We run the plant pool of a tunnelling group. Our crews still lift steel arches with loaders and people standing underneath. We want a three-boom arch erector: two booms hold the arch, and the third carries a work basket and a rock breaker, all on a four-wheel carrier.

1. We need 30 machines a year.
2. It must serve sections up to 19 m wide and 12.8 m high.
3. It holds 1,000 kg on each arch boom and 400 kg in the basket, all at once, at least 5 m ahead of its front supports.
4. Arches are rolled steel with flanges 100 to 200 mm wide. The operator must be able to turn and tilt a held arch, and raise it the last 100 mm without moving the boom.
5. Anchors at the arch's foot go in as coupled 1 m bars. The machine drills for them on one side.
6. The basket stays within 2° of level, also without power, and can then be brought down by hand. Its rails are at least 1.1 m high all round.
7. At the face it works from our 380 V three-phase, 100 A supply, up to 40 m away. It travels without that supply.
8. It travels at 12 km/h and climbs 15 % ramps.
9. The carrier is at most 3 m wide. The machine is at most 12 m long with its booms drawn in, and weighs at most 28 t.
10. Expect water, rock dust and falling stones. Each operator has a stop button within reach.
11. The maker is a mobile-plant builder with machining, fabrication, cutting, forming, heat treatment and painting. It buys castings, forgings, mouldings, hydraulics, drivelines and electrical equipment from regular suppliers.

---

**What the section asks of a boom**

The side booms pivot 2.41 m above the ground and 2.0 m behind the front jacks. Closed, each is 5.03 m to its head, and it draws out by 5.8 m. At 55° the head stands at 11.27 m. The raised column and a gripper tilted up 20° bring the arch to 12.86 m at the outer clamp, 5.3 m ahead of the jacks.

For width, the boom swings 45° out. Level and fully out, it puts a hanging gripper's face 9.5 m from the centreline.

The heavy case is 1,000 kg at full reach with the boom level and the gripper turned straight ahead. It loads the lift pivot with about 123 kN·m (9.81 kN × 12.5 m). The boom and head add an estimated 190.

**Three turrets on a narrow carrier**

Side turrets stand 1,530 mm apart. With all three abreast, the centres are only 765 mm apart. A swing motor reaches 415 mm from its turret's centre and the next drive's encoder 295 mm. That leaves 55 mm, hardly enough to draw out a motor with its 48 mm shaft. The centre turret therefore stands 700 mm further forward and 160 mm lower.

A kingpin with two bearings 500 mm apart would load each bearing with 666 kN under the lift cylinder's largest moment, 333 kN·m. An enclosed slewing drive with a 620 mm raceway takes little height; its supplier has yet to confirm that moment. Its 36 inner M16 screws see at most 4 × 333 / (36 × 0.565) = 65 kN each; their class and preload are still to be set. The weldments are too large for the mill, so the rings are bedded on 3 mm of epoxy grout.

**Getting 5.8 m of stroke into a 5 m boom**

A single stage with 700 mm of overlap needs an outer section 6.5 m long, which makes the machine longer than 12 m. Two stages of 2.9 m fit.

Two cylinders side by side would be 290 mm wide, and the inner section is 159 mm clear. So one 125 mm cylinder moves the middle section, and leaf chains move the inner one at twice the speed.

A relief valve holds the outward stroke to 16 MPa. The thrust is then 196 kN and the chain pull half of that, 98 kN. Two chains share it; one alone would be just short of its 100 kN breaking strength. At 21 MPa the pull would be 129 kN. The 70 mm rod, taken as solid and pinned at both ends, buckles at about 252 kN, only 1.3 times the thrust.

The sections are 311 × 400, 248 × 337 and 178 × 267 mm, sliding on shimmed acetal shoes. The middle section's tail is cut at 23°, so its upper shoe sits further back and 700 mm remains between the shoes' centres at full stroke. That shoe then pushes up with an estimated 220 kN. Doublers 16 mm thick lead the load to the webs.

**Effort at the main axes**

- **Swing:** 34 kN·m. Bringing the payload to 3°/s in one second takes 1,000 × 12.4² × 0.052 = 8.0 kN·m. The boom's own inertia and 1° out of level bring it to about 23.
- **Lift:** a 150 mm cylinder pushes 371 kN. Level, its lever is about 0.9 m and gives 333 kN·m against 313. With the boom 15° down it gives 313 against about 305, a thin margin. Both sums rest on estimated weights (point 4 at the end). At 55° it gives 238 against about 190.
- **Telescope:** 177 kN inward, 196 outward. Gravity takes about 44 at 55°; the rest is for shoe friction.
- **Side level:** weakest with the boom 15° down, at 27 kN·m. With the gripper turned straight ahead, the payload takes 9.81 × 1.69 = 16.6, and the head about 8 more. This is a thin margin too, and the same point covers it.
- **Fine swing and wrist:** 11 and 11.7 kN·m about upright axes, enough to push about 10 kN sideways at the arch.
- **Column:** 65 kN, against about 14 of weight.
- **Gripper pitch:** 9.2 kN·m with the gripper tilted up 20°, its tightest place, against about 6.
- **Basket level:** at least 15.7 kN·m, with the boom 20° down, against an estimated 13.
- **Basket turn:** 6 kN·m, against less than 1.
- **Breaker arm:** 8.2 kN·m when laid forward, against about 3.2.

**Holding an arch**

Each gripper beam has a clamp at both ends. One cylinder closes two jaws, and gear teeth keep them in step. Sloping hooks centre flanges from 100 to 230 mm and wedge them onto the rests. The column's 150 mm stroke makes the last lift.

The left head also carries the anchor drill. Its rail moves 750 mm forward onto the rock, and the drill feeds 1,100 mm along it, enough for one 1 m bar. Drill and gripper share the same room, so the controller interlocks them.

**A basket that stays level without current**

Sensors and valves alone would lose the level when power fails. A master cylinder at the centre turret feeds the levelling cylinder through the boom's hoses, and a hand pump lowers the boom. The basket and the breaker turn together on a small slewing drive.

**Standing and driving**

Each front jack slides out 400 mm on a box beam of 19 mm plate. With 190 kN on the jack, 0.61 m beyond the guide, plain bending is about 99 MPa. I estimate local peaks near 305 MPa at the guides, where 19 mm S355 yields at 345; the fatigue strength there has to be worked out. A 2.2 t counterweight is also the rear bumper.

Propeller shafts drive two steering axles. At stall, 3 kN·m × 15.8 / 0.54 m gives 88 kN at the wheels. A 15 % ramp takes 36 kN at 24.5 t.

At the face a 37 kW motor turns a 71 cm³ pump at 1,480 rpm, which gives 105 L/min. The telescope uses 74. The diesel drives a second pump. Both draw flooded from a tank with 230 L of oil.

**Making thirty a year**

Thirty machines do not repay casting patterns for the frames and heads. They are S355 plate, cut, folded where useful, and welded with fillets; many plates stop about 14 mm short of a neighbour's edge to leave a land. The outer boom section is two folded halves. Middle and inner sections, columns and gripper beams are sawn hollow section. Pivots are line-bored, with 42CrMo4 pins in bronze bushes. Jaws are 450 HB wear steel.

Axles, engine, transmission, cylinders, slewing drives, rotary actuators, pumps, valves, breaker and drill are bought.

**Hoses, assembly and service**

Five oil lines and a cable loom run along each boom and hang in two loops between saddles on the three sections. Further loops cross the wrists. A powered reel with a level wind stores the supply cable.

The order is: weld and paint; press in bushes; fit outriggers, axles and power train; fit tanks, decks and cabinet. Then, boom by boom with the centre one first: bed the turret; nest the boom on trestles, shim its pads and tension its chains; pin it in and hang its head. Hoses, filling and bleeding come last. Mouth shoes change after their screws and one U-shaped retainer come off. All linkage pins but one, which is shut in at the breaker, have a flag and one screw.

**Check against the brief**

1. Volume: not shown. Nothing needs a casting tool of its own, but the shop hours per machine have to be worked out.
2. Section: met, 12.86 m high and 19.0 m wide. At that width the gripper's face, turned square to the wall, is 6.5 m ahead of the jacks, outside the limit for three full loads. Full loads are held nearer the arch's shoulders; what each boom may hold at full width is still to be calculated.
3. Payloads 5 m ahead: to be tested. The controller's limit is 5.6 m, and I estimate tipping at 8.1 m. A front jack may carry 190 kN and can lift only 200.
4. Arches: met on the right, flanges 100 to 230 mm, 150° of turn, 110° of tilt (98° with the wrist more than 10° out) and 150 mm of lift. On the left it stays open: with the wrist more than about 2° out, or already from 15° in when the fine swing is fully out, the interlock with the drill stops tilt and the last lift. The drill needs another mount, unless the buyer accepts this.
5. Anchors: to be tested. The 1,100 mm feed takes a 1 m bar, but the rail points along the boom, so it meets the side wall at 45° at most. The buyer has to say whether that serves; if not, the rail needs a swivel.
6. Basket level: to be tested, 1.5° expected, also while the hand pump lowers it. Rail height: met, 1,120 mm all round. A bar carries the top rail across the 350 mm gap that faces the breaker; at 926 mm it would be 174 mm too low.
7. Supply: met for 380 V and 100 A (motor about 70 A, fan and charger about 5), with about 55 m of cable. The diesel drives travel.
8. Travel: met by calculation, 14.8 km/h (1,150 rpm / 15.8 at 0.54 m wheel radius) and the 15 % ramp (88 kN against 36).
9. Size: met, 2.62 m over the ladders and about 10.7 m long. The left lamp arm reaches 1.77 m from the centreline with its boom straight, and the upright breaker 5.3 m high with its boom level. Mass: 22 t is an estimate. Adding up the pieces gives nearer 24.5 t dry; both are below 28 t, to be weighed.
10. Environment: seals and covers to be tested. Falling stones: missed at the basket, which has no roof; the driver's 8 mm roof still needs an impact calculation and test. Stop buttons: met, at console, cabinet and basket, and on the radio.

The operator keeps the booms apart by sight; no sensor does it.

**What to do next**

None of this is in the model that follows yet, and all four points hold up its release:

1. Let the controller stop each boom short of the others and of the basket, by the sensors already fitted, which include a stroke sensor in each of the breaker's two cylinders. The room to allow for the breaker and for a held arch, which must still meet its other half and come up to the basket, has to be worked out.
2. Work out the telescope rod's buckling load with its oil passages and its firmly screwed gland block. If the margin stays thin, a thicker rod is needed, at the cost of inward pull.
3. Give the basket a roof that leaves the arch within reach. Its strength, and what its weight does to levelling and tipping, have to be worked out.
4. Add up the boom and head weights for the lift and side levelling cylinders. Where the margin stays thin, fit a larger bore.

design.py (build123d, millimetres) builds the pieces and their assembly, and ends with product, the parts list, where each made piece names the folder of its shop programs. Part 1 of 7:

FILE: design.py
"""Three-boom tunnel arch erector: two gripper booms and a basket-and-breaker boom on a four-wheel carrier."""

from collections import defaultdict, namedtuple
from functools import cache
from math import acos, asin, atan2, cos, degrees, dist, hypot, pi, radians, sin, tan

from build123d import *


# ---- Stock ----
T3, T5, T6, T8, T10, T13, T16, T19, T25, T32, T38 = 3.04, 4.76, 6.35, 7.94, 9.53, 12.7, 15.88, 19.05, 25.4, 31.75, 38.1
T2, T152 = 1.52, 152.4
Section = namedtuple("Section", "w h wall r")
Fold = namedtuple("Fold", "line t r")  # middle line of a folded strip, its thickness and inside radius
TUBE, RAIL_BEND = Section(31.75, 31.75, 2.5, 0), 96  # of all railings
PITCH = {3: 0.5, 5: 0.8, 6: 1, 8: 1.25, 10: 1.5, 12: 1.75, 16: 2, 20: 2.5, 22: 1.5}
CLEAR = {3: 3.2, 5: 5.5, 6: 6.6, 8: 9, 10: 11, 12: 13.5, 16: 17.5, 20: 22, 22: 24}
HEX_HEAD = {6: (10, 4), 8: (13, 5.3), 10: (16, 6.4), 12: (18, 7.5), 16: (24, 10), 20: (30, 12.5)}
WELD_GAP = 0.3  # on the diameter, where a tube passes through a plate
STOCK_GAP = 3  # a window for hollow section is this much larger, and lies against one of its faces
SHIM, THIN_SHIM = T3, T2  # nominal: the fitter picks each shim to suit the stock as welded
GROUT_T = 3  # the weldments are too large for the mill, so the slewing rings are bedded on epoxy grout
LAND = 14  # a plate stands this far in from its neighbour's edge, for the fillet weld

# ---- Pose and ranges ----
SidePose = namedtuple("SidePose", "swing lift out tilt fine turn column pitch")
CentrePose = namedtuple("CentrePose", "swing lift out tilt turn pitch")
LEFT = SidePose(swing=13.7, lift=5.8, out=10, tilt=3, fine=-3, turn=2, column=0, pitch=46)
RIGHT = SidePose(swing=18.5, lift=6.3, out=0, tilt=-1, fine=-4, turn=11, column=10, pitch=30)
CENTRE = CentrePose(swing=2.6, lift=22.4, out=35, tilt=0, turn=0, pitch=0)
SIDE_SWING, SIDE_LIFT, CENTRE_SWING, CENTRE_LIFT = (-10, 45), (-15, 55), (-37, 37), (-20, 60)
FINE_SWING, WRIST_TURN, GRIPPER_PITCH, JAW_OPEN = (-10, 10), (-90, 60), (-20, 90), 21
BASKET_TURN, BREAKER_PITCH, BREAKER_TILT, STEERING = (-90, 90), (0, 90), (0, 60), (-25, 25)
STAGE_STROKE, COLUMN_STROKE, OUTRIGGER_STROKE, JACK_STROKE, JACK_OUT = 2900, 150, 400, 500, 225
PRESSURE, EXTEND_PRESSURE = 21, 16  # MPa: main relief, and the port relief on the telescopes' outward stroke

HALF_WIDTH, FRAME_HALF = 1150, 485
RAIL_X, RAIL_INSIDE = FRAME_HALF - T38 / 2, FRAME_HALF - T38
BELLY_Z, NOSE_Z, NOTCH_Z, TAIL_Z, FRAME_TOP = 430, 930, 680, 745, 1266
DECK_Z = FRAME_TOP + T32
STEP_Y, RAMP_Z, SPLICE_Y, HOOD_Y, TAIL_Y = 1575, 1085, 2600, 3830, 5230
RISER_Y = 1645  # the rails step up behind the centre swing motor, which is drawn out sideways past them
FLANGE_W, RAMP_W = 160, 200
CENTRE_TURRET_Y, CENTRE_SEAT_Z, SIDE_TURRET_X, SIDE_TURRET_Y = 1200, 1138, 765, 1900
SEAT_R = SIDE_TURRET_Y - STEP_Y
DECK_Y = SIDE_TURRET_Y + SEAT_R
WING_Y = (SIDE_TURRET_Y - 228, SIDE_TURRET_Y + 228)
WING_ROOT, WING_TIP = (FRAME_HALF, 760), (935, 1170)
PEDESTAL_D, PEDESTAL_H = 457.2, CENTRE_SEAT_Z - T32 - NOSE_Z
BAY_Y, BAY_Z = (2260, 3520), 500
BAY_MID = sum(BAY_Y) / 2
BAY_SCREWS = [(HALF_WIDTH - 50, z) for z in (620, 1100)]
DECK_SCREWS = [(s * (RAIL_X + 50), y) for s in (-1, 1) for y in (2420, 3100, 3760)]
BRACKET_Y = (3900, 4900)
FRONT_WAYS = [(260, 770, 70), (2400, 1080, 160)]  # through the rails, for hoses and cables
PTO_Z = 725  # both pumps lie 400 below the oil's level
SUCTION_WAYS = [(y, PTO_Z, 110) for y in (2390, 2758)]  # straight across to the motor's pump, and to the diesel's
DRAIN_WAY, FUEL_WAY, CABLE_WAY, JACK_WAY = (2960, 1045, 60), (3310, 660, 80), (4150, 1150, 120), (5100, 1100, 70)
MOTOR_WAY, LOOM_WAY = [(y, *CABLE_WAY[1:]) for y in (3080, 4780)]  # before and behind the rear tyres' sweep
NOSE_FLOOR_Z = 705
WEIGHT_BOLTS = [(s * x, z) for s in (-1, 1) for x in (410, 800) for z in (850, 1220)]
BULKHEAD_WAY, DECK_SLOT = (350, 1150, CABLE_WAY[2]), (0, 2320, 470, 120)
MOUNT_X, MOUNT_Z = 335, 900
GEARBOX_Y, ENGINE_Y, RADIATOR_Y, CRANK_Z = 2950, 3850, 4950, 1040
GEARBOX_FEET, ENGINE_FEET = (100, 640), (130, 720)
BELL_D, BELL_PILOT, BELL_CIRCLE, BELL_FLANGE = 451, 409.58, 428.62, 12  # SAE J617 No. 3
FAN_Z, FAN_SCREWS = 1380, [(x, z) for x in (-285, 285) for z in (-250, 250)]

# ---- Outriggers and jacks ----
BEAM, REAR_BEAM = Section(228.6, 250, T19, 0), Section(228.6, 279.4, 9.525, 19)  # the sliding beams are welded from plate
WEB_FACE, BEAM_RIB_H = BEAM.w / 2 - 8, 64
LEG = Section(152.4, 152.4, 7.938, 16)
JACK_X, REAR_JACK_Y, LEG_Z = 1125, 5100, (368, 960)
HOUSING_HALF, HOUSING_SLOPE, HOUSING_AXIS_Z, SLIDE_PLAY, SIDE_PLAY = 950, 13, 690, 0.5, 2.5
HOUSING_Y, POCKET_HALF = BEAM.w / 2 + SIDE_PLAY, BEAM.h / 2 + SLIDE_PLAY + T8 + THIN_SHIM
NOSE_Y, GUIDE_T = HOUSING_Y + T16, T32
GUIDE_SPAN, TOP_GUIDE_BACK, BEAM_START, STRAP_AT = (80, 930), 20, 135, (820, 894)  # along the slope
STRIP_SPAN, STRIP_W, STRIP_Y, STRIP_SCREWS = (140, 930), 40, 94, (220, 770)  # in line with the beam's webs
TONGUE_H, SWITCH_THREAD, SWITCH_L, SWITCH_WAY = 8, 32, 22, (400, 400, 20)
OUT_SWITCH = (BEAM_START - T19 / 2 + OUTRIGGER_STROKE, -POCKET_HALF - GUIDE_T)  # a tongue on the beam's tail covers it only when right out
OUTRIGGER_BASE, OUTRIGGER_EYE = (88, 65), (982, 65)
JACK_BOLTS = [(x, y) for x in (-100, 100) for y in (-60, 60)]
FOOT_D, FOOT_H, FOOT_RIM, FOOT_NECK = 300, 70, 16, 130
BALL_Z, BALL_PLAY, BALL_NECK, FOOT_DRAIN, FOOT_TILT, KEEPER_CIRCLE = 52, 0.2, 70, 25, 8, 112
LAMP_Z = (750, 890)

FRONT_AXLE_Y, WHEELBASE, TRACK_HALF, KINGPIN_X = 810, 3400, 1000, 750
REAR_AXLE_Y = FRONT_AXLE_Y + WHEELBASE
TYRE_R, TYRE_W, RIM_R, STUD_CIRCLE, STUDS = 540, 330, 254, 335, 10  # 20 inch rim, ISO 4107 stud circle
PAD_TOP = NOTCH_Z - T25 - TYRE_R
AXLE_BOLTS = [(x, y) for x in (-65, 65) for y in (-130, 130)]
TRUNNION_Y, TRUNNION_D, TRUNNION_BOLT_X, PINION_Y = 255, 150, 150, 350
TRUNNION_TOP = TAIL_Z - T19 - T25 - TYRE_R
STEER_Y, STEER_Z, STEER_BASE_X = 220, -150, 190
SHAFT_FLANGE_D, SHAFT_CIRCLE, SHAFT_PILOT, DROP_BOX = 150, 130, 90, 300  # ISO 7646 (DIN 150) cardan flange
BEVEL_RATIO, HUB_RATIO = 2.63, 6
GEAR_Y, INPUT_R, OUTPUT_R, TANG = (120, 180), 50, 80, (50, 24)
IDLER_R = (CRANK_Z - TYRE_R - INPUT_R - OUTPUT_R) / 2
IDLER_Z = TYRE_R + OUTPUT_R + IDLER_R
MUDGUARD = Fold([(-640, 810), (-560, 1060), (-330, 1222), (330, 1222), (560, 1060), (640, 810)], T5, 40)
MUDGUARD_X, MUDGUARD_W = 860, 620
STAY_AT, STAY_L = [(-540, 860), (540, 860), (470, 990)], MUDGUARD_X - MUDGUARD_W / 2 + 10 - T5 / 2 - FRAME_HALF

POST = Section(127, 127, 6.35, 13)
POST_X, POST_Y, ROOF_Y, ROOF_Z, ROOF_HALF, ROOF_LIP = 730, 3660, (3000, 4300), 3452, 860, 75
POST_BOLTS = [(x, y) for x in (-95, 95) for y in (-95, 95)]
ROOF = Fold([(ROOF_Y[0], ROOF_Z - ROOF_LIP), (ROOF_Y[0], ROOF_Z), (ROOF_Y[1], ROOF_Z), (ROOF_Y[1], ROOF_Z - ROOF_LIP)], T8, 12)
ROOF_ARM = Section(152.4, 76.2, 6.35, 13)
ROOF_LAMPS, BROW_LAMP = [(-510, 4200), (510, 4200)], (400, ROOF_Z - 48)
RAILING_Y, RAILING_HALF, RAILING_H = 2700, 640, 1240
RAILING = Fold([(s * RAILING_HALF, z) for s in (-1, 1) for z in (0, RAILING_H)[::-s]], TUBE.w, RAIL_BEND - TUBE.w / 2)
RAILING_POSTS = (-480, -380, 380, 480)
HOOD_HALF, HOOD_H, HOOD_CORNER, HOOD_LIP = 520, 700, 130, 55
HOOD = Fold([(s * x, z) for s in (-1, 1) for x, z in [(HOOD_HALF + HOOD_LIP, T3 / 2), (HOOD_HALF, T3 / 2), (HOOD_HALF, HOOD_H - HOOD_CORNER), (HOOD_HALF - HOOD_CORNER, HOOD_H)][::-s]], T3, 4)
HOOD_MID, HOOD_L = (HOOD_Y + TAIL_Y) / 2, TAIL_Y - HOOD_Y - 20
HOOD_SCREWS = [(HOOD_HALF + 35, y) for y in (-560, 0, 560)]
HATCH, HATCH_PAD_Y = (630, 1160), 625
CONSOLE_Y, CONSOLE_W, CONSOLE_SLOPE, CONSOLE_TOP = 2790, 760, 20, (130, 900)
CONSOLE_DESK = 300
CONSOLE_EDGE = (CONSOLE_TOP[0] + CONSOLE_DESK * cos(radians(CONSOLE_SLOPE)), CONSOLE_TOP[1] - CONSOLE_DESK * sin(radians(CONSOLE_SLOPE)))
CONSOLE = Fold([(-50, T3 / 2), (0, T3 / 2), (0, CONSOLE_TOP[1]), CONSOLE_TOP, CONSOLE_EDGE], T3, 4)
CONSOLE_SCREWS = [(x, -30) for x in (-300, 0, 300)]
BRAKE_AT, THROTTLE_AT, ACCUMULATOR_AT, CONSOLE_HOLE_Z = (-110, 3020), (-240, 3020), (-220, 2850), 270
STEERING_CIRCLE = 82  # a steering unit's column flange
SEAT_Y, SEAT_SCREWS = 3500, [(x, y) for x in (-280, 280) for y in (-140, 140)]
TANK_X, TANK_HALF, TANK_H = 840, 260, 720
TANK = Fold([(-TANK_HALF, 0), (-TANK_HALF, TANK_H), (TANK_HALF, TANK_H), (TANK_HALF, 0)], T5, 8)
TANK_SHELL = TANK._replace(line=TANK.line[1:])
OIL_TANK_Y, OIL_TANK_L, FUEL_TANK_Y, FUEL_TANK_L = 2690, 740, 3310, 300
FILLER_D, FILLER_CIRCLE, FILLER_FLANGE = 52, 73, 4  # six-hole filler breather flange, DIN 24557-2
FILTER_Y, FILTER_D, FILTER_CIRCLE = DRAIN_WAY[0], 92, 110
SUCTION_BORE, SUCTION_HOSE, SUCTION_TAIL_L, PUMP_PORT = 63.5, 76, 205, 222  # DN63: 0.8 m/s at the diesel's 156 L/min
OIL_PORTS = [("Suction socket", y - OIL_TANK_Y, z - BAY_Z, SUCTION_BORE) for y, z, _ in SUCTION_WAYS]
OIL_PORTS += [("Oil socket", DRAIN_WAY[0] - OIL_TANK_Y, DRAIN_WAY[1] - BAY_Z, T38)]  # the pumps' case drains
FUEL_PORTS, SOCKET_L = [("Fuel socket", s * 22, FUEL_WAY[1] - BAY_Z, T13) for s in (-1, 1)], 25
SUCTION_THREAD, OIL_THREAD, FUEL_THREAD = (75.18, 2.309), (47.8, 2.309), (16.66, 1.337)  # ISO 228 G2 1/2, G1 1/2 and G3/8
SOCKET_X = TANK_HALF - TANK_X + T5 / 2 + SOCKET_L
DRAIN_Z, HAND_HOLE, HAND_COVER_D, HAND_CIRCLE, HAND_COVER_T, GLASS_AT = 22, (0, 250, 180), 250, 220, 10, (250, 610)
RETURN_WAY, FILTER_INLET = (-690, MOTOR_WAY[0], 80), 125
LADDER_X, LADDER_Y, LADDER_HALF, TREAD_Z, LADDER_SCREWS = (1190, 1310), 3250, 200, (400, 700, 1000), [(x, y) for x in (960, 1110) for y in (-150, 150)]  # 158 of toe room, ISO 2867
GRAB_X, GRAB_Y, GRAB_H, GRAB_D, GRAB_WALL, GRAB_BEND = 1040, 260, 900, 38.1, 4, 80
HAND_PUMP_AT, ISOLATOR_AT, DECK_WAY, CONSOLE_WAY = (900, 2800), (-632, 4020), (640, 4250, 80), (250, CONSOLE_Y + 120, 80)
MOTOR_Y, MOTOR_H, MOTOR_FEET = 2790, 225, [(x, y) for x in (-178, 178) for y in (149, 435)]  # IEC 225S
MOTOR_FOOT, BELL_L, PUMP_BOLT = 24, 200, 90.5  # SAE C two-bolt pump flange
BANK_AT = [(x, 2520) for x in (-780, 0, 780)]
CABINET_AT, CABINET = (680, 4530), (380, 900, 950)
CABINET_SCREWS = [(x, y) for x in (50, 270) for y in (-480, 480)]
Module = namedtuple("Module", "w h d at")  # a unit on the cabinet's back wall
MAIN_BREAKER, STARTER, POWER_SUPPLY = Module(140, 250, 110, (-260, 370)), Module(200, 280, 190, (20, 770)), Module(110, 200, 130, (290, 720))
CONTROLLER, RECEIVER = Module(240, 200, 50, (-230, 770)), Module(130, 180, 70, (60, 330))
BOARD, BOARD_AT, BOARD_HOLES = (100, 106, 1.6), (300, 330), [(x, y) for x in (-45, 45) for y in (-35, 35)]
BOARD_SOCKETS = {"24V IN": (-33.5, 26), "STARTER": (33.5, 26), "ENGINE": (33.5, 44), "VALVES": (33.5, -26), "TRAVEL": (33.5, -44)}
BOARD_SOCKETS |= {"CONSOLE": (2.5, -44), "CABINET": (-15.5, -44), "BASKET": (-33.5, -44), "RADIO": (-33.5, -26)}  # the stop loop
BACK_WALL, BOARD_POST, SOCKET_H = 14, 10, 12
ENTRY_AT, ENTRY_D = (100, LOOM_WAY[0] - CABINET_AT[1]), 130
ENTRY = {"mains": (0, -35, 30), "motor": (30, 10, 30), "battery": (38, -25, 12), "banks": (-35, -10, 14), "gearbox": (-15, 30, 10), "engine": (-10, 45, 10)}
ENTRY |= {"fan": (-32, -32, 10), "reel": (2, -5, 8), "display": (-35, 19, 8), "lever": (-35, 28, 8)} | {f"lamp {k}": (5 + 9 * k, 45, 8) for k in range(3)}
ENTRY |= {"CONSOLE": (-35, 10, 8), "BASKET": (-18, 12, 8), "ENGINE": (-5, 14, 8), "TRAVEL": (-15, -5, 8)}
BATTERY, BATTERY_AT, POLE_Y = (175, 353, 190), [(-790, 4060), (-1000, 4060)], 140  # EN 50342-2 L5
BATTERY_COVER = Fold([(-HALF_WIDTH, T5 / 2), (-1098, T5 / 2), (-1098, 290), (-590, 290)], T5, 6)
BATTERY_COVER_Y, BATTERY_COVER_L, BATTERY_COVER_SCREWS = 4040, 400, [(-1133, y) for y in (-150, 0, 150)]
REEL_AT, REEL_H, REEL_D, DRUM_D, DRUM_L = (-730, 4680), 560, 1000, 508, 390
DRUM_WAY, DRUM_HOLE = (55, 330), 80  # angle and place where the cable goes in to the slip ring
REEL_MOTOR_X, TRAILING_D = -215, 36
REEL_SCREWS = [(x, y) for x in (-70, 100) for y in (-260, 260)]

# ---- Slewing drives ----
Slew = namedtuple("Slew", "name race height half top_bolts foot_bolts ratio torque rows")
BOOM_SLEW = Slew("Boom slew", 620, 130, 250, 36, 36, 150, 34000, (44, 84))
SMALL_SLEW = Slew("Small slew", 222, 100, 150, 6, 10, 61, 6000, (50,))
REEL_HUB = Slew("Reel hub", 222, 70, 0, 6, 6, 4, 300, (36,))
WIND_AT = (REEL_AT[0] - T25 / 2 - REEL_HUB.height - T8 - DRUM_L / 2, TAIL_Y + T32 + T152 / 2)  # on the counterweight, square behind the drum
WIND_STROKE, WIND_AXIS_Z, CARRIAGE_HALF = DRUM_L - TRAILING_D - 4, 50, 45
WIND_SCREWS, WIND_HOLE, WIND_THREAD = [(x, y) for x in (-70, 70) for y in (-55, 55)], 36, 28
THROAT, BOW_R = (-110, 270), 220  # the cable bends over rollers on six times its diameter
SLEW_STEP, SLEW_RIM, WORM_D, WORM_Z = 55, 105, 60, 52  # bolt circles lie one step each side of the raceway
MOTOR_BOLT = 53  # SAE A two-bolt flange

# ---- Turret: x forward, z up from the top of its base ----
FOOT_PIVOT, LIFT_BASE = (-100, 940), (245, 110)
TURRET_HALF, TURRET_GAP, TURRET_FRONT, TURRET_BACK, HORN_Z, APRON_Z = 272, 215, 150, -200, 890, 660
LIFT_GAP, TURRET_WALL_X, TURRET_WALL_Z = 44, -170, 640
GUSSET_Y, KEY_HOLES = 115, (25, 75, 110, 145, 180, 215, 250, 285, 335)  # swinging brings each race screw under one of the holes
MASTER_BASE, MASTER_EYE = (-90, 80), (115, -155)  # on the centre turret, and from its foot pin

# ---- Boom: x along its axis, which lies above the foot pin ----
BOOM_DROP = 90
OUTER, MIDDLE, INNER = Section(311.15, 400.05, T10, 31), Section(247.65, 336.55, 12.7, 25), Section(177.8, 266.7, 9.525, 19)
OUTER_X, MIDDLE_X, INNER_X = (155, 4000), (290, 4480), (480, 4880)
BOOM_HALF = Fold([(s * (OUTER.w - OUTER.wall) / 2, z) for s in (-1, 1) for z in (0, (OUTER.h - OUTER.wall) / 2)[::-s]], OUTER.wall, OUTER.r - OUTER.wall)
DOUBLER_T, DOUBLER_W, TOP_DOUBLER_X, MOUTH_DOUBLER_X = T16, 284, 1900, 3315  # they back the outer section's walls where the shoes bear at long reach
TAIL_SLANT = 23  # the middle section's top reaches back over its sheave, to carry the tail shoe further from the mouth
PAD_PLAY, BOOM_PLAY, SHOE_PLAY = 0.3, 0.4, 1.5  # in a seat; each side of a sliding section, as shimmed; each side of a shoe
PAD_T = (MIDDLE.w - INNER.w) / 2 - MIDDLE.wall - BOOM_PLAY - SHIM
MOUTH_PAD, MOUTH_PAD_BACK, SHOE_H = (145, 130), 110, 36
SHOE_SCREWS, GUIDE_PAD_SCREWS = [(55, 0), (-55, 0), (0, -45), (0, 45)], [(0, -40), (0, 40)]
MOUTH_SHOE_L, SHOE_NIPPLE, STOP_L = 2 * MOUTH_PAD_BACK - PAD_PLAY, -90, 20
TAIL_SHOE_X = {MIDDLE: 290, INNER: 615}  # each tail carries the same shoe as the mouth that it slides in
TAIL_PAD, TAIL_PAD_X, SPIGOT_X, SPIGOT_D, SPIGOT_H = (160, 60), 100, (-45, 45), 24, 10
COLLAR_RIM, COLLAR_STEP, MIDDLE_YOKE_X = 40, 250, 4160
LIFT_EYE, LIFT_LUG_HALF, LUG_ROOT = (2200, -280), 120, -OUTER.h / 2 - T13
TELE_EYE, TELE_END, TELE_BLOCK_X, TELE_SCREW_X, NOSE_SHEAVE_X = (95, 0), 45, (310, 450), (335, 380, 425), 3600
TELE_PORTS, TELE_PLUG, PORT_THREAD, PORT_DEPTH, ADAPTOR_L = [(120, s * 112) for s in (-1, 1)], (120, 74), (20.96, 1.814), 14, 32  # ISO 1179 G1/2
NOSE_SHEAVE_D, RETURN_SHEAVE_D, RETURN_GAP, CHAIN_Y, CHAIN_T = 166, 92, MIDDLE.w / 2 - MIDDLE.wall - T13, 70, 14
CHAIN_Z, RETURN_R, RETURN_RUN_Z = (NOSE_SHEAVE_D + CHAIN_T) / 2, (RETURN_SHEAVE_D + CHAIN_T) / 2, OUTER.wall - OUTER.h / 2 + T5 + CHAIN_T / 2
RETURN_SHEAVE, RETURN_Z = (222, RETURN_RUN_Z + RETURN_R), RETURN_RUN_Z + 2 * RETURN_R
TWIN_Y, YOKE_Z, YOKE_BOLT, STIRRUP_HALF = 19.5, -CHAIN_Z, (CHAIN_Y, -112), 54
CHAIN_DIP, CHAIN_BEND, ANCHOR_H, CHAIN_SLOT, CHAIN_SLOT_W = 15, 150, 24, (3290, 3550), 40  # each return chain dips over a slide, in line with its adjuster
CLEVIS_L, CLEVIS_W, CLEVIS_H, STUD_L, TAKE_UP, NUT_H = 45, 30, 22, 100, 20, 14.8
BARREL_END, NOSE_PAD, NOSE_PAD_T, NOSE_SPIGOTS = NOSE_SHEAVE_X - 115, (104, 56), 8, (-26, 26)
LENGTH_REEL, LENGTH_FOOT_Z, WIRE_END = (700, 0, 260), -90, (4760, 60)
ANCHOR_X, PIPE_X, BOOM_VALVE_X, TIP_VALVE_X = 3580, 3120, 800, 4700
BOOM_LAMP, WARNING_LAMP = Vector(3150, -OUTER.w / 2 - 95, 100), Vector(500, -105, -OUTER.h / 2 - 95)
SADDLE_D, SADDLE_L, SADDLE_X, SADDLE_Z = 127, 130, (3560, 4290, 4770), (-100, -20, -20)
LEVEL_PIVOT, LEVEL_TRUNNION, LEVEL_BASE, HEAD_PLATE_X = (5030, -110), (4510, -440), (4870, -370), 4705

# ---- Side head: x forward and z up from the level pivot, y outward ----
ARM_GAP, LEVEL_GAP, ARM_EYE = 160, 31, (250, -155)
ARM_BELLY, ARM_BACK, ARM_WALL_X, ARM_DECK_Z, ARM_TOP_Z = ((150, -30), (900, 115)), ((-60, 285), (330, 360)), 430, 160, 360
RING_AT, RING_DROP, ARM_RIBS = (130, 140), 160, (35, 315)  # on the belly
FINE_X, FINE_LEVER, FINE_Z, FINE_BASE_X, FINE_GAP = 560, 250, 232, 20, 26
FACE_X, WRIST_X, COLUMN_X = 124, 290, 260  # from the fine swing pin; the column from the wrist axis
ROTATOR_Z, ROTATOR_D, ROTATOR_CIRCLE = (215, 515), 280, 190
ROTATOR_BORE, ROTATOR_SHAFT, ROTATOR_STROKE, HELIX_EFFICIENCY = 245, 100, 57, 0.65  # its splined piston
ROTATOR_BOLTS = [(y, z) for y in (-70, 70) for z in (303, 420)]
COLUMN, MAST = Section(203.2, 203.2, 9.525, 19), Section(165.1, 165.1, 12.7, 19)
COLUMN_TOP, MAST_Z, COLUMN_PIN_Z, MAST_PIN_Z, NECK_Z = 615, (263, 850), 240, 790, 715
LINER = (COLUMN_TOP - ROTATOR_Z[0] - PAD_PLAY, 125, 7.8)
LINER_Z, LINER_SCREWS, LINER_HOLE = ROTATOR_Z[0] + LINER[0] / 2, [(z, u) for z in (165, -125) for u in (-40, 40)], 11
PITCH_PIVOT, PITCH_BASE = (260, 885), (150, 670)

# ---- Gripper: y along the beam from the pitch pivot, z toward the rib ----
GRIP_BEAM, REST, ROOT_W = Section(152.4, 76.2, 7.938, 16), Section(76.2, 76.2, 4.76, 9.5), 215.9
GRIP_SPAN, GRIP_Z, PITCH_EYE, PITCH_GAP = (78, 1075), 75, (840, -36), 41
RIB_Z = GRIP_Z + GRIP_BEAM.h + REST.h + T25
SHUT_WIDTH, RIB_FLANGE, HOOK_SLOPE, HOOK_FACE = 90, 8, 55, (37, -30)  # the hooks' sloping faces centre flanges 100 to 230 wide and wedge them onto the rests
CLAMP_Y, REST_Y, REST_L = (220, 945), (120, 1036), 350
JAW_MODULE, JAW_TEETH, JAW_BACKLASH = 8, 40, 0.8  # the jaws' toothed heels
JAW_X = JAW_MODULE * JAW_TEETH / 2
JAW_EYE, JAW_GAP, CLAMP_GAP = (-5, 198), 13, 36

# ---- Centre head: from the level pivot; the basket from the top of its slewing drive ----
PLATFORM_X, PLATFORM_HALF, PLATFORM_Z, PLATFORM_EYE, PLATFORM_GAP, BASKET_X = (190, 700), 225, (-45, 60), (750, -30), 52, 450
PAN = Fold([(s * (PLATFORM_HALF - LAND), z) for s in (-1, 1) for z in (PLATFORM_Z[1], PLATFORM_Z[0] - T10 / 2)[::-s]], T10, 22)
SEAT_GAP, FLOOR_Z = 90, 315
SEAT_EDGE = Fold([(200, T19 - T6 / 2), (400, T19 - T6 / 2), (770, 190), (770, 420)], T6, 60)
BREAKER_PIVOT, BREAKER_BASE, HEEL = (690, 375), (-130, 120), (130, -235)
STICK_GAP, STICK_HALF, TILT_PIVOT, TILT_BASE, TILT_EYE = 63, 105, (-35, 1110), (30, 520), (48, 1140)
BREAKER_W, BREAKER_Z, CHISEL_TIP, CHISEL_D = 104, (1180, 2055), 2540, 42
BLOW = 70
BREAKER_BOLTS = [(x, z) for x in (-55, 55) for z in (1300, 1780)]
RAIL_H, MID_RAILS, GAP_HALF, GATE_HALF = 1120, (265, 715), 190, 215
BASKET_CORNERS = [(435, 415), (315, 535), (-315, 535), (-435, 290)]
FLOOR_SCREWS = [(x, y) for x in (-250, 50, 350) for y in (-190, 190)]
BASKET_BOX_X, HOSE_GUIDE = -330, (510, -305)
GATE_PIVOT, GATE_Z, HINGE_Z, HINGE_R, GATE_OPEN = (183, 524), (12, 735), (170, 600), 10, 90

# ---- Pins (diameter, grip), hubs (pin, length) and bushes (outside, length, hub's outside, hub's bore) ----
PIN_PLAY, PIN_CHAMFER, BUSH_GRIP, END_PLAY = 0.25, 1.5, 0.08, 1
LEVEL_PLAY = 1.6  # end play in the heads' wide welded forks
PINS = {
    "Foot pin": (80, 2 * (TURRET_GAP + 2 * T19)),
    "Lift base pin": (70, 2 * (LIFT_GAP + T19)),
    "Lift eye pin": (70, 2 * LIFT_LUG_HALF),
    "Telescope pin": (50, OUTER.w + 2 * T19),
    "Level pin": (50, 2 * (ARM_GAP + T19)),
    "Level eye pin": (50, 2 * (LEVEL_GAP + T19)),
    "Level base pin": (50, INNER.w + 2 * T19),
    "Platform pin": (50, 2 * (PLATFORM_GAP + T19)),
    "Trunnion pin": (50, 2 * T19 + 26),
    "Knuckle pin": (50, ARM_TOP_Z + T19 - ARM_DECK_Z),
    "Pitch pin": (50, ROOT_W + 2 * T16),
    "Breaker pin": (50, 2 * (SEAT_GAP + T19)),
    "Seat pin": (35, 2 * (SEAT_GAP + T19)),
    "Return pin": (35, 2 * (RETURN_GAP + T13)),
    "Neck pin": (35, MAST.w + 2 * T19),
    "Stick pin": (35, 2 * (STICK_GAP + T13)),
    "Fork pin": (35, 2 * (PITCH_GAP + T13)),
    "Outrigger pin": (25, 2 * WEB_FACE),
    "Column pin": (25, COLUMN.w + 2 * T5),
    "Mast pin": (25, MAST.w + 2 * T19),
    "Jaw pin": (25, 2 * (CLAMP_GAP + T13)),
    "Lug pin": (25, 2 * (FINE_GAP + T16)),
    "Clamp pin": (25, 2 * (JAW_GAP + T19)),
}
COMMON_PINS = {"Telescope pin": "Level pin", "Level base pin": "Knuckle pin", "Breaker pin": "Knuckle pin", "Seat pin": "Return pin"}
COMMON_PINS |= {"Outrigger pin": "Column pin", "Mast pin": "Column pin", "Lug pin": "Jaw pin"}  # where the grips are close, the longer pin serves both
BUSHES = {80: (95, 80, 127, 88.9), 50: (60, 50, 88.9, 53.975), 35: (42, 40, 63.5, 38.1), 25: (32, 30, 50.8, 28.575)}
HUBS = {
    "Foot hub": (80, 2 * (TURRET_GAP - T3) - END_PLAY),
    "Level hub": (50, 2 * (ARM_GAP - T3) - LEVEL_PLAY),
    "Knuckle hub": (50, ARM_TOP_Z - ARM_DECK_Z - T19 - 2 * T3 - END_PLAY),
    "Pitch hub": (50, ROOT_W - 2 * T3 - END_PLAY),
    "Stick hub": (50, 2 * (SEAT_GAP - T3) - END_PLAY),
    "Cradle hub": (35, 2 * STICK_GAP - END_PLAY),
    "Jaw hub": (25, 2 * CLAMP_GAP - END_PLAY),
}
NIPPLE_AT = {name: 120 if name == "Knuckle hub" else length / 2 for name, (_, length) in HUBS.items()}

# ---- Cylinders. closed: pin to pin; tail, gland: the tube's ends from the base pin; base, eye: the gaps they fill ----
Ram = namedtuple("Ram", "name bore rod stroke closed tail gland pin base eye")
LIFT_RAM = Ram("Lift", 150, 85, 1155, 1650, 105, 1455, 70, 2 * LIFT_GAP, 2 * LIFT_GAP)
LEVEL_RAM = Ram("Level", 100, 56, 400, 500, -500, 110, 50, INNER.w, 2 * LEVEL_GAP)
BASKET_RAM = Ram("Basket level", 80, 45, 370, 640, 60, 570, 50, INNER.w, 2 * PLATFORM_GAP)
MASTER_RAM = Ram("Master", 100, 56, 260, 660, 85, 505, 50, 2 * LEVEL_GAP, 2 * LEVEL_GAP)
FINE_RAM = Ram("Fine swing", 63, 35, 100, 490, 55, 400, 25, 2 * FINE_GAP, 2 * FINE_GAP)
COLUMN_RAM = Ram("Column", 63, 35, COLUMN_STROKE, MAST_PIN_Z - COLUMN_PIN_Z, 35, 330, 25, MAST.w, MAST.w - 2 * MAST.wall - STOCK_GAP)
PITCH_RAM = Ram("Pitch", 63, 35, 440, 625, 45, 575, 35, MAST.w, 2 * PITCH_GAP)
CLAMP_RAM = Ram("Clamp", 50, 25, 150, 305, 50, 262, 25, 2 * JAW_GAP, 2 * JAW_GAP)
BREAKER_RAM = Ram("Breaker pitch", 80, 45, 353, 598, 50, 530, 35, 2 * SEAT_GAP, 2 * STICK_GAP)  # the ends of its stroke are the arm's stops
TILT_RAM = Ram("Breaker tilt", 63, 35, 90, 532, 45, 330, 35, 2 * STICK_GAP, BREAKER_W)
OUTRIGGER_RAM = Ram("Outrigger", 50, 30, OUTRIGGER_STROKE, OUTRIGGER_EYE[0] - OUTRIGGER_BASE[0], 70, 600, 25, 2 * FINE_GAP, 2 * (WEB_FACE - BEAM.wall) - STOCK_GAP)
STEER_RAM = Ram("Steering", 63, 35, 200, 460, 40, 380, 25, 36, 36)
TELE_BORE, TELE_ROD, JACK_BORE, JACK_ROD = 125, 70, 110, 90

# ---- Valve blocks (length, width, height, sections), each held by two M8 screws ----
Valve = namedtuple("Valve", "l w h sections")
BASE_BANK, BOOM_VALVE, TIP_BANK = Valve(360, 200, 170, 6), Valve(330, 250, 95, 3), Valve(220, 170, 130, 9)
HAND_PUMP, ISOLATOR, TILT_SENSOR, VALVE_EAR = Valve(110, 80, 120, 1), Valve(140, 70, 90, 2), Valve(50, 50, 30, 1), 12
PEDAL, ACCUMULATOR, LEVEL_GLASS, LENGTH_FOOT = Valve(110, 90, 70, 1), Valve(200, 80, 90, 2), Valve(90, 36, 22, 1), Valve(220, 60, 35, 1)
WRIST_SENSOR, BEAM_SENSOR_Y = (135, 488), 600
CLAMP_VALVE, CLAMP_VALVE_Y = Valve(120, 150, 55, 2), 480
BOOM_SENSOR_X, ARM_SENSOR_X, PLATFORM_SENSOR, SENSOR_L = 60, 250, (215, -160), 40

S355, S235, PIN_STEEL, BRONZE, ACETAL, WEAR_STEEL = "structural steel S355", "mild steel S235", "alloy steel 42CrMo4", "phosphor bronze", "acetal (POM)", "wear steel 450 HB"
ORANGE, GREY, SLATE, BLACK, ZINC = "#f2570f paint", "#3b3f49 paint", "#5b6474 paint", "#17181b paint", "zinc steel"
X, Y, Z, ORIGIN = Vector(1, 0, 0), Vector(0, 1, 0), Vector(0, 0, 1), Vector(0, 0, 0)
XY, XZ, YZ = (X, Y), (X, Z), (Y, Z)
BOTH, CUT = (-1, 1), Mode.SUBTRACT


# ======== Features ========

PIECES, MAKERS = {}, {}


def piece(name, entry):
    def listed(maker):
        PIECES[name], MAKERS[name] = entry, cache(maker)
        return MAKERS[name]

    return listed


def made(name, finish, material=S355, **more):
    return piece(name, {"folder": name.lower().replace(" ", "_"), "material": material, "finish": finish, **more})


def bought(name, sold_as, finish, kg, material="steel", **more):
    return piece(name, {"bought": sold_as, "finish": finish, "material": material, "grams": round(kg * 1000), **more})


def standard(name, sold_as):
    return piece(name, {"bought": sold_as, "finish": ZINC})


def thread(d, at, way, depth, male=False, pitch=None):
    return {"male": male, "d": d, "pitch": pitch or PITCH[d], "from": list(Vector(at)), "to": list(Vector(at) + way * depth)}


def polar(r, angle, about=(0, 0)):
    return about[0] + r * cos(radians(angle)), about[1] + r * sin(radians(angle))


def turn(point, angle, about=(0, 0)):
    return polar(hypot(*point), degrees(atan2(point[1], point[0])) + angle, about)


def circle_of(d, count, about=(0, 0)):
    return [polar(d / 2, (k + 0.5) * 360 / count, about) for k in range(count)]


def holes_at(points, d):
    return [(*p, d) for p in points]


def oblong(x0, x1, y0, y1, r=0):
    return [(x0, y0, r), (x1, y0, r), (x1, y1, r), (x0, y1, r)]


def centred(w, h, r=0, at=(0, 0)):
    return oblong(at[0] - w / 2, at[0] + w / 2, at[1] - h / 2, at[1] + h / 2, r)


def symmetric(half):
    """An outline from its right half."""
    return half + [(-p[0], *p[1:]) for p in half[::-1] if p[0]]


def figure(outline):
    """A sketch from a diameter, or from corners (x, y) and rounded corners (x, y, radius)."""
    with BuildSketch(mode=Mode.PRIVATE) as sketch:
        if isinstance(outline, list):
            Polygon(*[p[:2] for p in outline], align=None)
            for x, y, r in (p for p in outline if len(p) > 2 and p[2]):
                fillet(sketch.vertices().sort_by_distance((x, y, 0))[0], r)
        elif isinstance(outline, Sketch):
            add(outline)
        else:
            Circle(outline / 2)
    return sketch.sketch


def plate(t, outline, holes=(), windows=(), slots=()):
    """A flat piece about z = 0, with holes (x, y, d), windows (outlines) and slots (x, y, length, width, angle)."""
    with BuildPart() as part:
        with BuildSketch():
            add(figure(outline))
            for window in windows:
                add(figure(window), mode=CUT)
            for d in {h[2] for h in holes}:
                with Locations(*[h[:2] for h in holes if h[2] == d]):
                    Circle(d / 2, mode=CUT)
            for size in {s[2:] for s in slots}:
                with Locations(*[s[:2] for s in slots if s[2:] == size]):
                    SlotOverall(*size, mode=CUT)
        extrude(amount=t / 2, both=True)
    return part.part


def window_for(section, at=(0, 0)):
    return centred(section.w + STOCK_GAP, section.h + STOCK_GAP, section.r, (at[0], at[1] + (STOCK_GAP - WELD_GAP) / 2))


def beside(line, offset, radius=0):
    """The corners of an open line moved to its left, each with the radius that it then has."""
    points = [Vector(p[:2]) for p in line]
    ways = [(b - a).normalized() for a, b in zip(points, points[1:])]
    corners = []
    for point, before, after in zip(points, ways[:1] + ways, ways + ways[-1:]):
        moved = point + Z.cross(before + after) * (offset / (1 + before.dot(after)))
        bend = before.cross(after).Z
        corners.append((moved.X, moved.Y, 0 if abs(bend) < 1e-9 else radius - (offset if bend > 0 else -offset)))
    return corners


def band(fold):
    middle = fold.r + fold.t / 2
    return figure(beside(fold.line, -fold.t / 2, middle) + beside(fold.line, fold.t / 2, middle)[::-1])


def folded(fold, length, holes=()):
    """A folded strip that runs along z, with holes (point in its middle, direction, diameter)."""
    with BuildPart() as part:
        extrude(band(fold), length / 2, both=True)
        pierce(holes, fold.t)
    return part.part


def box_tube(section, z0, z1, holes=()):
    """Hollow section along z, w along x and h along y, with holes (point in the wall, direction, diameter)."""
    with BuildPart() as part:
        with BuildSketch(Plane.XY.offset(z0)):
            RectangleRounded(section.w, section.h, section.r)
            RectangleRounded(section.w - 2 * section.wall, section.h - 2 * section.wall, section.r - section.wall, mode=CUT)
        extrude(amount=z1 - z0)
        pierce(holes, section.wall + 1)
    return part.part


def revolved(profile):
    """A piece turned about z from corners (radius, z)."""
    with BuildPart() as part:
        spin(profile)
    return part.part


def spin(profile, mode=Mode.ADD):
    revolve(Plane.XZ * figure(profile), Axis.Z, mode=mode)


def boss(start, way, length, d, mode=Mode.ADD):
    add(Solid.make_cylinder(d / 2, length, Plane(Vector(start), z_dir=way)), mode=mode)


def bores(starts, way, depth, d):
    add([Solid.make_cylinder(d / 2, depth, Plane(Vector(p), z_dir=way)) for p in starts], mode=CUT)


def pierce(holes, reach):
    if holes:
        add([Solid.make_cylinder(d / 2, 2 * reach, Plane(Vector(p) - way * reach, z_dir=way)) for p, way, d in holes], mode=CUT)


def block(x0, x1, y0, y1, z0, z1, r=0, mode=Mode.ADD):
    extrude(Pos(0, 0, z0) * figure(oblong(x0, x1, y0, y1, r)), z1 - z0, dir=Z, mode=mode)


def flag_of(d):
    """A pin's keeper flag: its thickness, its screw, and the screw's distance from the pin."""
    return (T10, 12, d / 2 + 24) if d >= 50 else (T6, 8, d / 2 + 18)


def pin_holes(at, d, angle):
    """A pin's hole, and the tapped hole for its flag's screw."""
    _, screw, reach = flag_of(d)
    return [(*at, d), (*polar(reach, angle, at), screw)]


def hub_hole(at, d):
    return (*at, BUSHES[d][2] + WELD_GAP)


def valve_screws(valve):
    return [(s * (valve.l / 2 + 18), 0) for s in BOTH]


def crosswise(points):
    return [(y, x) for x, y in points]


def shifted(points, by):
    return [(p[0] + by[0], p[1] + by[1], *p[2:]) for p in points]


# ======== Frame ========

RAMP_L = dist((NOSE_Y, NOSE_Z), (STEP_Y, RAMP_Z))
TAIL_FLANGE_Y = (3860, REAR_JACK_Y - REAR_BEAM.w / 2 - 30)


def slew_foot_holes(slew, about=(0, 0)):
    return circle_of(slew.race - SLEW_STEP, slew.foot_bolts, about)


def slew_top_holes(slew):
    return circle_of(slew.race + SLEW_STEP, slew.top_bolts)


@made("Front rail", GREY)
def make_front_rail():
    notch = [(FRONT_AXLE_Y - 390, 380), (FRONT_AXLE_Y - 230, NOTCH_Z, 60), (FRONT_AXLE_Y + 230, NOTCH_Z, 60), (FRONT_AXLE_Y + 440, BELLY_Z)]
    top = [(SPLICE_Y, FRAME_TOP), (RISER_Y, FRAME_TOP), (RISER_Y, RAMP_Z, 50), (STEP_Y, RAMP_Z), (NOSE_Y, NOSE_Z)]
    return plate(T38, [(NOSE_Y, 380), *notch, (SPLICE_Y, BELLY_Z), *top], [*FRONT_WAYS, SUCTION_WAYS[0], *holes_at(shifted(STAY_AT, (FRONT_AXLE_Y, 0)), 16)])


@made("Rear rail", GREY)
def make_rear_rail():
    return plate(T38, [(SPLICE_Y, BELLY_Z), (3560, BELLY_Z), (3830, TAIL_Z, 60), (TAIL_Y, TAIL_Z), (TAIL_Y, FRAME_TOP), (SPLICE_Y, FRAME_TOP)], [SUCTION_WAYS[1], DRAIN_WAY, FUEL_WAY, MOTOR_WAY, CABLE_WAY, LOOM_WAY, JACK_WAY])


@made("Nose deck", GREY)
def make_nose_deck():
    return plate(T19, oblong(-RAIL_INSIDE, RAIL_INSIDE, NOSE_Y, WING_Y[0] - T25 / 2), [(0, CENTRE_TURRET_Y, 300)])


@made("Nose floor", GREY)
def make_nose_floor():  # it closes the nose to a box, which takes the booms' roll to the outriggers
    hose_ways = [(0, 410, 300), (370, 450, 70), (250, FRONT_AXLE_Y, 50)]
    return plate(T19, oblong(-RAIL_INSIDE, RAIL_INSIDE, NOSE_Y, WING_Y[0] - T25 / 2), [(0, CENTRE_TURRET_Y, 250), *hose_ways])


@made("Ramp flange", SLATE)
def make_ramp_flange():
    return plate(T16, oblong(2, RAMP_L - 2, -RAMP_W / 2, RAMP_W / 2))


@made("Belly plate", GREY)
def make_belly_plate():
    return plate(T19, oblong(-RAIL_INSIDE, RAIL_INSIDE, 1400, SPLICE_Y + 40), slots=[(0, SIDE_TURRET_Y, 500, 220, 0)])


@made("Bulkhead", GREY)
def make_bulkhead():  # with an arch for the propeller shaft and a hose way
    foot = BELLY_Z + T19
    return plate(T25, symmetric([(100, 650, 90), (100, foot), (RAIL_INSIDE, foot), (RAIL_INSIDE, FRAME_TOP)]), [(0, 800, 200), (0, 1100, 100), *symmetric([BULKHEAD_WAY])])


@made("Wing web", GREY)
def make_wing_web():
    return plate(T38, [WING_ROOT, WING_TIP, (WING_TIP[0] + 25, FRAME_TOP), (FRAME_HALF, FRAME_TOP)])


@made("Wing soffit", GREY)
def make_wing_soffit():
    length = dist(WING_ROOT, WING_TIP)
    return plate(T16, oblong(0, length, WING_Y[0] - 35, WING_Y[1] + 35), [(length / 2, SIDE_TURRET_Y, 200)])


SIDE_SEATS = [(s * SIDE_TURRET_X, 0) for s in BOTH]


@made("Turret deck", GREY)
def make_turret_deck():
    bolts = [p for seat in SIDE_SEATS for p in slew_foot_holes(BOOM_SLEW, seat)]
    return plate(T32, centred(2 * (SIDE_TURRET_X + SEAT_R), 2 * SEAT_R, SEAT_R - 5), holes_at(SIDE_SEATS, 300) + holes_at(bolts, 16))


@made("Pedestal tube", GREY)
def make_pedestal_tube():
    return revolved(oblong(PEDESTAL_D / 2 - T19, PEDESTAL_D / 2, 0, PEDESTAL_H))


@made("Pedestal web", GREY)
def make_pedestal_web():  # two of these take the centre boom's moment to the rails
    return plate(T32, oblong(-RAIL_INSIDE, RAIL_INSIDE, NOSE_FLOOR_Z + T19, NOSE_Z - T19), slots=[(0, 817, 220, 120, 0)])


@made("Pedestal rib", SLATE)
def make_pedestal_rib():
    return plate(T16, [(0, 0), (140, 0), (60, PEDESTAL_H), (0, PEDESTAL_H)])


@made("Pedestal flange", GREY)
def make_pedestal_flange():
    return plate(T32, 2 * SEAT_R, [(0, 0, 300), *holes_at(slew_foot_holes(BOOM_SLEW), 16)])


@made("Axle seat", GREY)
def make_axle_seat():
    return plate(T25, centred(200, 340, 15), holes_at(AXLE_BOLTS, 20))


@made("Top flange", GREY)
def make_top_flange():
    return plate(T19, oblong(RAIL_X - FLANGE_W / 2, RAIL_X + FLANGE_W / 2, DECK_Y, TAIL_Y), holes_at([p for p in DECK_SCREWS if p[0] > 0], 12))


@made("Bottom flange", GREY)
def make_bottom_flange():  # also the rear axle's rocking stop
    return plate(T19, oblong(-FLANGE_W / 2, FLANGE_W / 2, *TAIL_FLANGE_Y))


@made("Trunnion bridge", GREY)
def make_trunnion_bridge():
    return plate(T25, centred(2 * RAIL_X + FLANGE_W - 50, 150), [(s * TRUNNION_BOLT_X, 0, 20) for s in BOTH])


@made("Tail plate", GREY)
def make_tail_plate():
    vents = [(x, 1060, 260, 50, 90) for x in range(-300, 301, 100)]
    return plate(T32, symmetric([(900, TAIL_Z, 40), (HALF_WIDTH, 1080, 40), (HALF_WIDTH, DECK_Z)]), holes_at(WEIGHT_BOLTS, 20), slots=vents)


@made("Counterweight", GREY, S235)
def make_counterweight():  # also the rear bumper; the radiator breathes through its window
    with BuildPart() as weight:
        add(plate(T152, symmetric([(HALF_WIDTH, BELLY_Z, 150), (HALF_WIDTH, DECK_Z, 40)]), holes_at(WEIGHT_BOLTS, CLEAR[20]), [centred(660, 270, 60, (0, 1010))]))
        bores([(WIND_AT[0] + x, DECK_Z, y) for x, y in WIND_SCREWS], -Y, WIND_HOLE, 12)
    return weight.part


@made("Mount shelf", GREY)
def make_mount_shelf():
    return plate(T19, [(MOUNT_X - 45, -50, 20), (RAIL_INSIDE, -100), (RAIL_INSIDE, 100), (MOUNT_X - 45, 50, 20)], [(MOUNT_X, 0, 16)])


def tank_screws(length):
    return [(x, s * (length / 2 + 20)) for x in (-200, 200) for s in BOTH]


@made("Bay floor", GREY)
def make_bay_floor():  # it takes the tanks on the left and the motor on the right
    tanks = shifted(tank_screws(OIL_TANK_L), (TANK_X, OIL_TANK_Y)) + shifted(tank_screws(FUEL_TANK_L), (TANK_X, FUEL_TANK_Y))
    holes = holes_at(tanks, 12) + holes_at(shifted(MOTOR_FEET, (TANK_X, MOTOR_Y)), 16)
    return plate(T16, oblong(FRAME_HALF, HALF_WIDTH - LAND, BAY_Y[0] + T13, BAY_Y[1] - T13), holes)


@made("Bay wall", GREY)
def make_bay_wall():
    edge, flange, low = HALF_WIDTH - 10, RAIL_X + FLANGE_W / 2 + 5, BAY_Z - T16 - LAND
    outline = [(FRAME_HALF, low), (edge, low), (edge, DECK_Z - T13), (flange, DECK_Z - T13), (flange, FRAME_TOP), (FRAME_HALF, FRAME_TOP)]
    return plate(T13, outline, [*holes_at(BAY_SCREWS, 8), (680, 1200, 70)])

@made("Deck bracket", GREY)
def make_deck_bracket():
    flange, top = RAIL_X + FLANGE_W / 2 + 5, DECK_Z - T13
    return plate(T13, [(FRAME_HALF, 1150), (HALF_WIDTH - 30, top - 35), (HALF_WIDTH - 30, top), (flange, top), (flange, FRAME_TOP), (FRAME_HALF, FRAME_TOP)])


BATTERY_SCREWS = [(0, s * (BATTERY[1] / 2 + 20)) for s in BOTH]


def side_deck(holes):
    notch = [(HALF_WIDTH, REAR_JACK_Y - 110), (JACK_X - 140, REAR_JACK_Y - 110, 30), (JACK_X - 140, TAIL_Y)]  # the rear jack is lifted out here
    return plate(T13, [(RAIL_X - 60, HOOD_Y), (HALF_WIDTH, HOOD_Y), *notch, (RAIL_X - 60, TAIL_Y)], [*holes_at(shifted(HOOD_SCREWS, (0, HOOD_MID)), 8), *holes])


@made("Reel deck", GREY)
def make_reel_deck():
    batteries = [(-x, y) for at in BATTERY_AT for x, y in shifted(BATTERY_SCREWS, at)]
    small = [(-x, y) for x, y in shifted(crosswise(valve_screws(ISOLATOR)), ISOLATOR_AT) + shifted(BATTERY_COVER_SCREWS, (0, BATTERY_COVER_Y))]
    return side_deck([*holes_at([(-x, y) for x, y in shifted(REEL_SCREWS, REEL_AT)], 12), *holes_at(batteries, 10), *holes_at(small, 8), DECK_WAY])


@made("Cabinet deck", GREY)
def make_cabinet_deck():
    return side_deck([*holes_at(shifted(CABINET_SCREWS, CABINET_AT), 12), *shifted([(*ENTRY_AT, ENTRY_D + 20)], CABINET_AT)])


@made("Main deck", GREY)
def make_main_deck():
    posts = [p for s in BOTH for p in shifted(POST_BOLTS, (s * POST_X, POST_Y))]
    banks = [p for at in BANK_AT for p in shifted(valve_screws(BASE_BANK), at)] + shifted(valve_screws(HAND_PUMP), HAND_PUMP_AT)
    ladders = [(s * x, LADDER_Y + y) for s in BOTH for x, y in LADDER_SCREWS]
    railing = [(x, RAILING_Y) for x in RAILING_SCREW_X]
    controls = [p for at in (BRAKE_AT, THROTTLE_AT) for p in shifted(crosswise(valve_screws(PEDAL)), at)] + shifted(valve_screws(ACCUMULATOR), ACCUMULATOR_AT)
    holes = holes_at(DECK_SCREWS, CLEAR[12]) + holes_at(posts + ladders, 12) + holes_at(railing + shifted(SEAT_SCREWS, (0, SEAT_Y)), 10)
    holes += holes_at(banks + controls + shifted(CONSOLE_SCREWS, (0, CONSOLE_Y)), 8) + [(-TANK_X, y, 130) for y in (OIL_TANK_Y, FILTER_Y, FUEL_TANK_Y)]
    return plate(T13, oblong(-HALF_WIDTH, HALF_WIDTH, DECK_Y + 3, HOOD_Y - 3, 20), [*holes, CONSOLE_WAY, RETURN_WAY, *[(s * POST_X, POST_Y, 40) for s in BOTH]], slots=[(*DECK_SLOT, 0)])


@made("Mudguard", SLATE, S235)
def make_mudguard():
    return folded(MUDGUARD, MUDGUARD_W)


@made("Mudguard web", GREY, S235)
def make_mudguard_web():
    return plate(T5, beside(MUDGUARD.line, -T5 / 2 - 0.1, MUDGUARD.r + T5 / 2), holes_at(STAY_AT, CLEAR[16]))


@made("Mudguard spacer", GREY, S235)
def make_mudguard_spacer():
    return revolved(oblong(T19 / 2, T32 / 2, 0, STAY_L))


@made("Ladder head", GREY)
def make_ladder_head():
    vents = [(GRAB_X + k * GRAB_BEND, s * GRAB_Y, 13) for k in BOTH for s in BOTH]
    return plate(T13, oblong(LADDER_SCREWS[0][0] - 35, LADDER_X[1], -GRAB_Y - 35, GRAB_Y + 35, 12), holes_at(LADDER_SCREWS, CLEAR[12]) + vents)


GRAB_LEG = GRAB_H - GRAB_BEND


@made("Grab rail", GREY, S235)
def make_grab_rail():
    with BuildPart() as rail:
        with BuildLine() as hoop:
            Line((GRAB_BEND, 0), (GRAB_BEND, GRAB_LEG))
            CenterArc((0, GRAB_LEG), GRAB_BEND, 0, 180)
            Line((-GRAB_BEND, GRAB_LEG), (-GRAB_BEND, 0))
        with BuildSketch(Plane(X * GRAB_BEND, x_dir=X, z_dir=Y)):
            Circle(GRAB_D / 2)
            Circle(GRAB_D / 2 - GRAB_WALL, mode=CUT)
        sweep(path=hoop.line)
    return rail.part


@made("Ladder side", GREY)
def make_ladder_side():
    (near, far), foot = LADDER_X, TREAD_Z[0] - 40
    return plate(T10, [(near, foot, 20), (far, foot, 20), (far, DECK_Z), (near, DECK_Z)])


@made("Ladder tread", GREY)
def make_ladder_tread():
    return plate(T10, oblong(*LADDER_X, -LADDER_HALF, LADDER_HALF), slots=[(sum(LADDER_X) / 2, y, 80, 20, 90) for y in (-120, 0, 120)])


@made("Tow eye", GREY)
def make_tow_eye():
    return plate(T38, [(-90, 0), (-60, -125, 50), (60, -125, 50), (90, 0)], [(0, -60, 60)])


# ======== Outriggers and jacks ========


def on_slope(along, above):
    return turn((along, above), -HOUSING_SLOPE, (0, HOUSING_AXIS_Z))


GUIDE_OFFSET = POCKET_HALF + GUIDE_T / 2
HOUSING_APEX = HOUSING_AXIS_Z + (POCKET_HALF + GUIDE_T + LAND) / cos(radians(HOUSING_SLOPE))
HOUSING_EAVE = HOUSING_APEX - HOUSING_HALF * tan(radians(HOUSING_SLOPE))
HOUSING_SKIRT = [(530, 375), (HOUSING_HALF, 285, 15), (HOUSING_HALF, HOUSING_EAVE, 15)]
END_PLATE_X = JACK_X - LEG.w / 2 - T25
BEAM_END = END_PLATE_X / cos(radians(HOUSING_SLOPE))
HOSE_CLIPS, GREASE_PORT = [(490, 725), (915, 630)], (735, 615)


@made("Housing front", GREY)
def make_housing_front():
    x, z = on_slope(*OUTRIGGER_BASE)
    holes = [(s * x, z, 110) for s in BOTH] + [(s * x, z, 10) for s in BOTH for x, z in HOSE_CLIPS]
    holes += [(s * GREASE_PORT[0], GREASE_PORT[1], 10) for s in BOTH]
    windows = [centred(140, 60, 8, (s * 95, 440)) for s in BOTH]
    return plate(T16, symmetric([*HOUSING_SKIRT, (0, HOUSING_APEX, 200)]), holes, windows, [(s * 400, 405, 60, 18, 0) for s in BOTH])


@made("Housing back", GREY)
def make_housing_back():
    shoulder = HOUSING_APEX - (FRAME_HALF + 20) * tan(radians(HOUSING_SLOPE))
    holes = symmetric([(95, 610, 90), SWITCH_WAY])
    return plate(T16, symmetric([*HOUSING_SKIRT, (FRAME_HALF + 20, shoulder, 20), (FRAME_HALF + 20, NOSE_Z + T16, 10)]), holes)


@made("Housing guide", SLATE)
def make_housing_guide():  # the lower ones carry the outrigger switches
    return plate(GUIDE_T, oblong(*GUIDE_SPAN, -HOUSING_Y, HOUSING_Y), [(OUT_SWITCH[0], 0, 12), *[(x, s * STRIP_Y, CLEAR[8]) for x in STRIP_SCREWS for s in BOTH]])


def strip(t, hole):
    return plate(t, oblong(*STRIP_SPAN, -STRIP_W / 2, STRIP_W / 2, 8), [(x, 0, hole) for x in STRIP_SCREWS])


@made("Slide strip", "bronze", BRONZE)
def make_slide_strip():
    return strip(T8, 8)


@made("Strip shim", ZINC, S235)
def make_strip_shim():
    return strip(THIN_SHIM, CLEAR[8])


@made("Mouth strap", GREY)
def make_mouth_strap():  # two of these hold the top guide's end down, where the beam prises it up
    return plate(T32, symmetric([(HOUSING_Y - WELD_GAP, 0), (HOUSING_Y - WELD_GAP, LAND), (NOSE_Y, LAND), (NOSE_Y, 60, 25)]))


@made("Mouth rib", GREY)
def make_mouth_rib():
    return plate(T16, [(0, 0), (15, 0), (45, 200), (0, 200)])


@made("Housing web", GREY)
def make_housing_web():
    return plate(T16, oblong(-HOUSING_Y, HOUSING_Y, 390, HOUSING_APEX - 15))


@made("Cylinder lug", ORANGE)
def make_cylinder_lug():
    return cylinder_lug(FINE_LEVER - ARM_GAP - T19)


@made("Housing lug", GREY)
def make_housing_lug():
    return cylinder_lug(on_slope(*OUTRIGGER_BASE)[0] - T16 / 2)


def cylinder_lug(reach):
    return plate(T16, [(-reach, -50), (32, -32, 28), (32, 32, 28), (-reach, 50)], pin_holes((0, 0), 25, 180))


def beam_end(above):
    """How far along the slope a line of the beam meets the upright end plate."""
    return BEAM_END - above * tan(radians(HOUSING_SLOPE))


@made("Outrigger flange", GREY)
def make_outrigger_flange():  # the lower one stops short of the end plate, which lets the torch in and water out
    return plate(BEAM.wall, oblong(BEAM_START, beam_end(BEAM.h / 2), -BEAM.w / 2, BEAM.w / 2))


WEB_HALF = BEAM.h / 2 - BEAM.wall


@made("Outrigger web", GREY)
def make_outrigger_web():
    outline = [(BEAM_START, -WEB_HALF), (beam_end(-WEB_HALF), -WEB_HALF), (beam_end(WEB_HALF), WEB_HALF), (BEAM_START, WEB_HALF)]
    return plate(BEAM.wall, outline, pin_holes(OUTRIGGER_EYE, 25, -90))


@made("Outrigger rib", GREY)
def make_outrigger_rib():  # it keeps the beam's tail square; its tongue passes 1.3 to 2.3 over the switch, and the bare flange 9
    sole, side = -BEAM.h / 2, WEB_FACE - 8
    return plate(T19, symmetric([(30, sole - TONGUE_H, 3), (30, sole + 8, 3), (side, sole + 8, 3), (side, sole + BEAM_RIB_H, 3)]))


@made("Rear beam", GREY)
def make_rear_beam():
    return box_tube(REAR_BEAM, -END_PLATE_X, END_PLATE_X, [((0, -REAR_BEAM.h / 2, 0), Y, 11)])


@made("Beam end", GREY)
def make_beam_end():  # it leads the jack's load into the beam's webs
    return plate(T25, oblong(-127, 127, -158, 160, 12))


@made("Jack leg", GREY)
def make_jack_leg():
    return box_tube(LEG, *LEG_Z)


@made("Jack flange", GREY)
def make_jack_flange():
    return plate(T19, centred(250, 180, 15), [(0, 0, 134), *holes_at(JACK_BOLTS, 16)])


@made("Jack guide", GREY)
def make_jack_guide():
    return plate(T13, oblong(-LEG.w / 2, 105, -95, 95, 12), [(0, 0, 131)])


KEEPER_SCREWS, KEEPER_THREAD = [polar(KEEPER_CIRCLE / 2, angle) for angle in (60, 180, 300)], 15
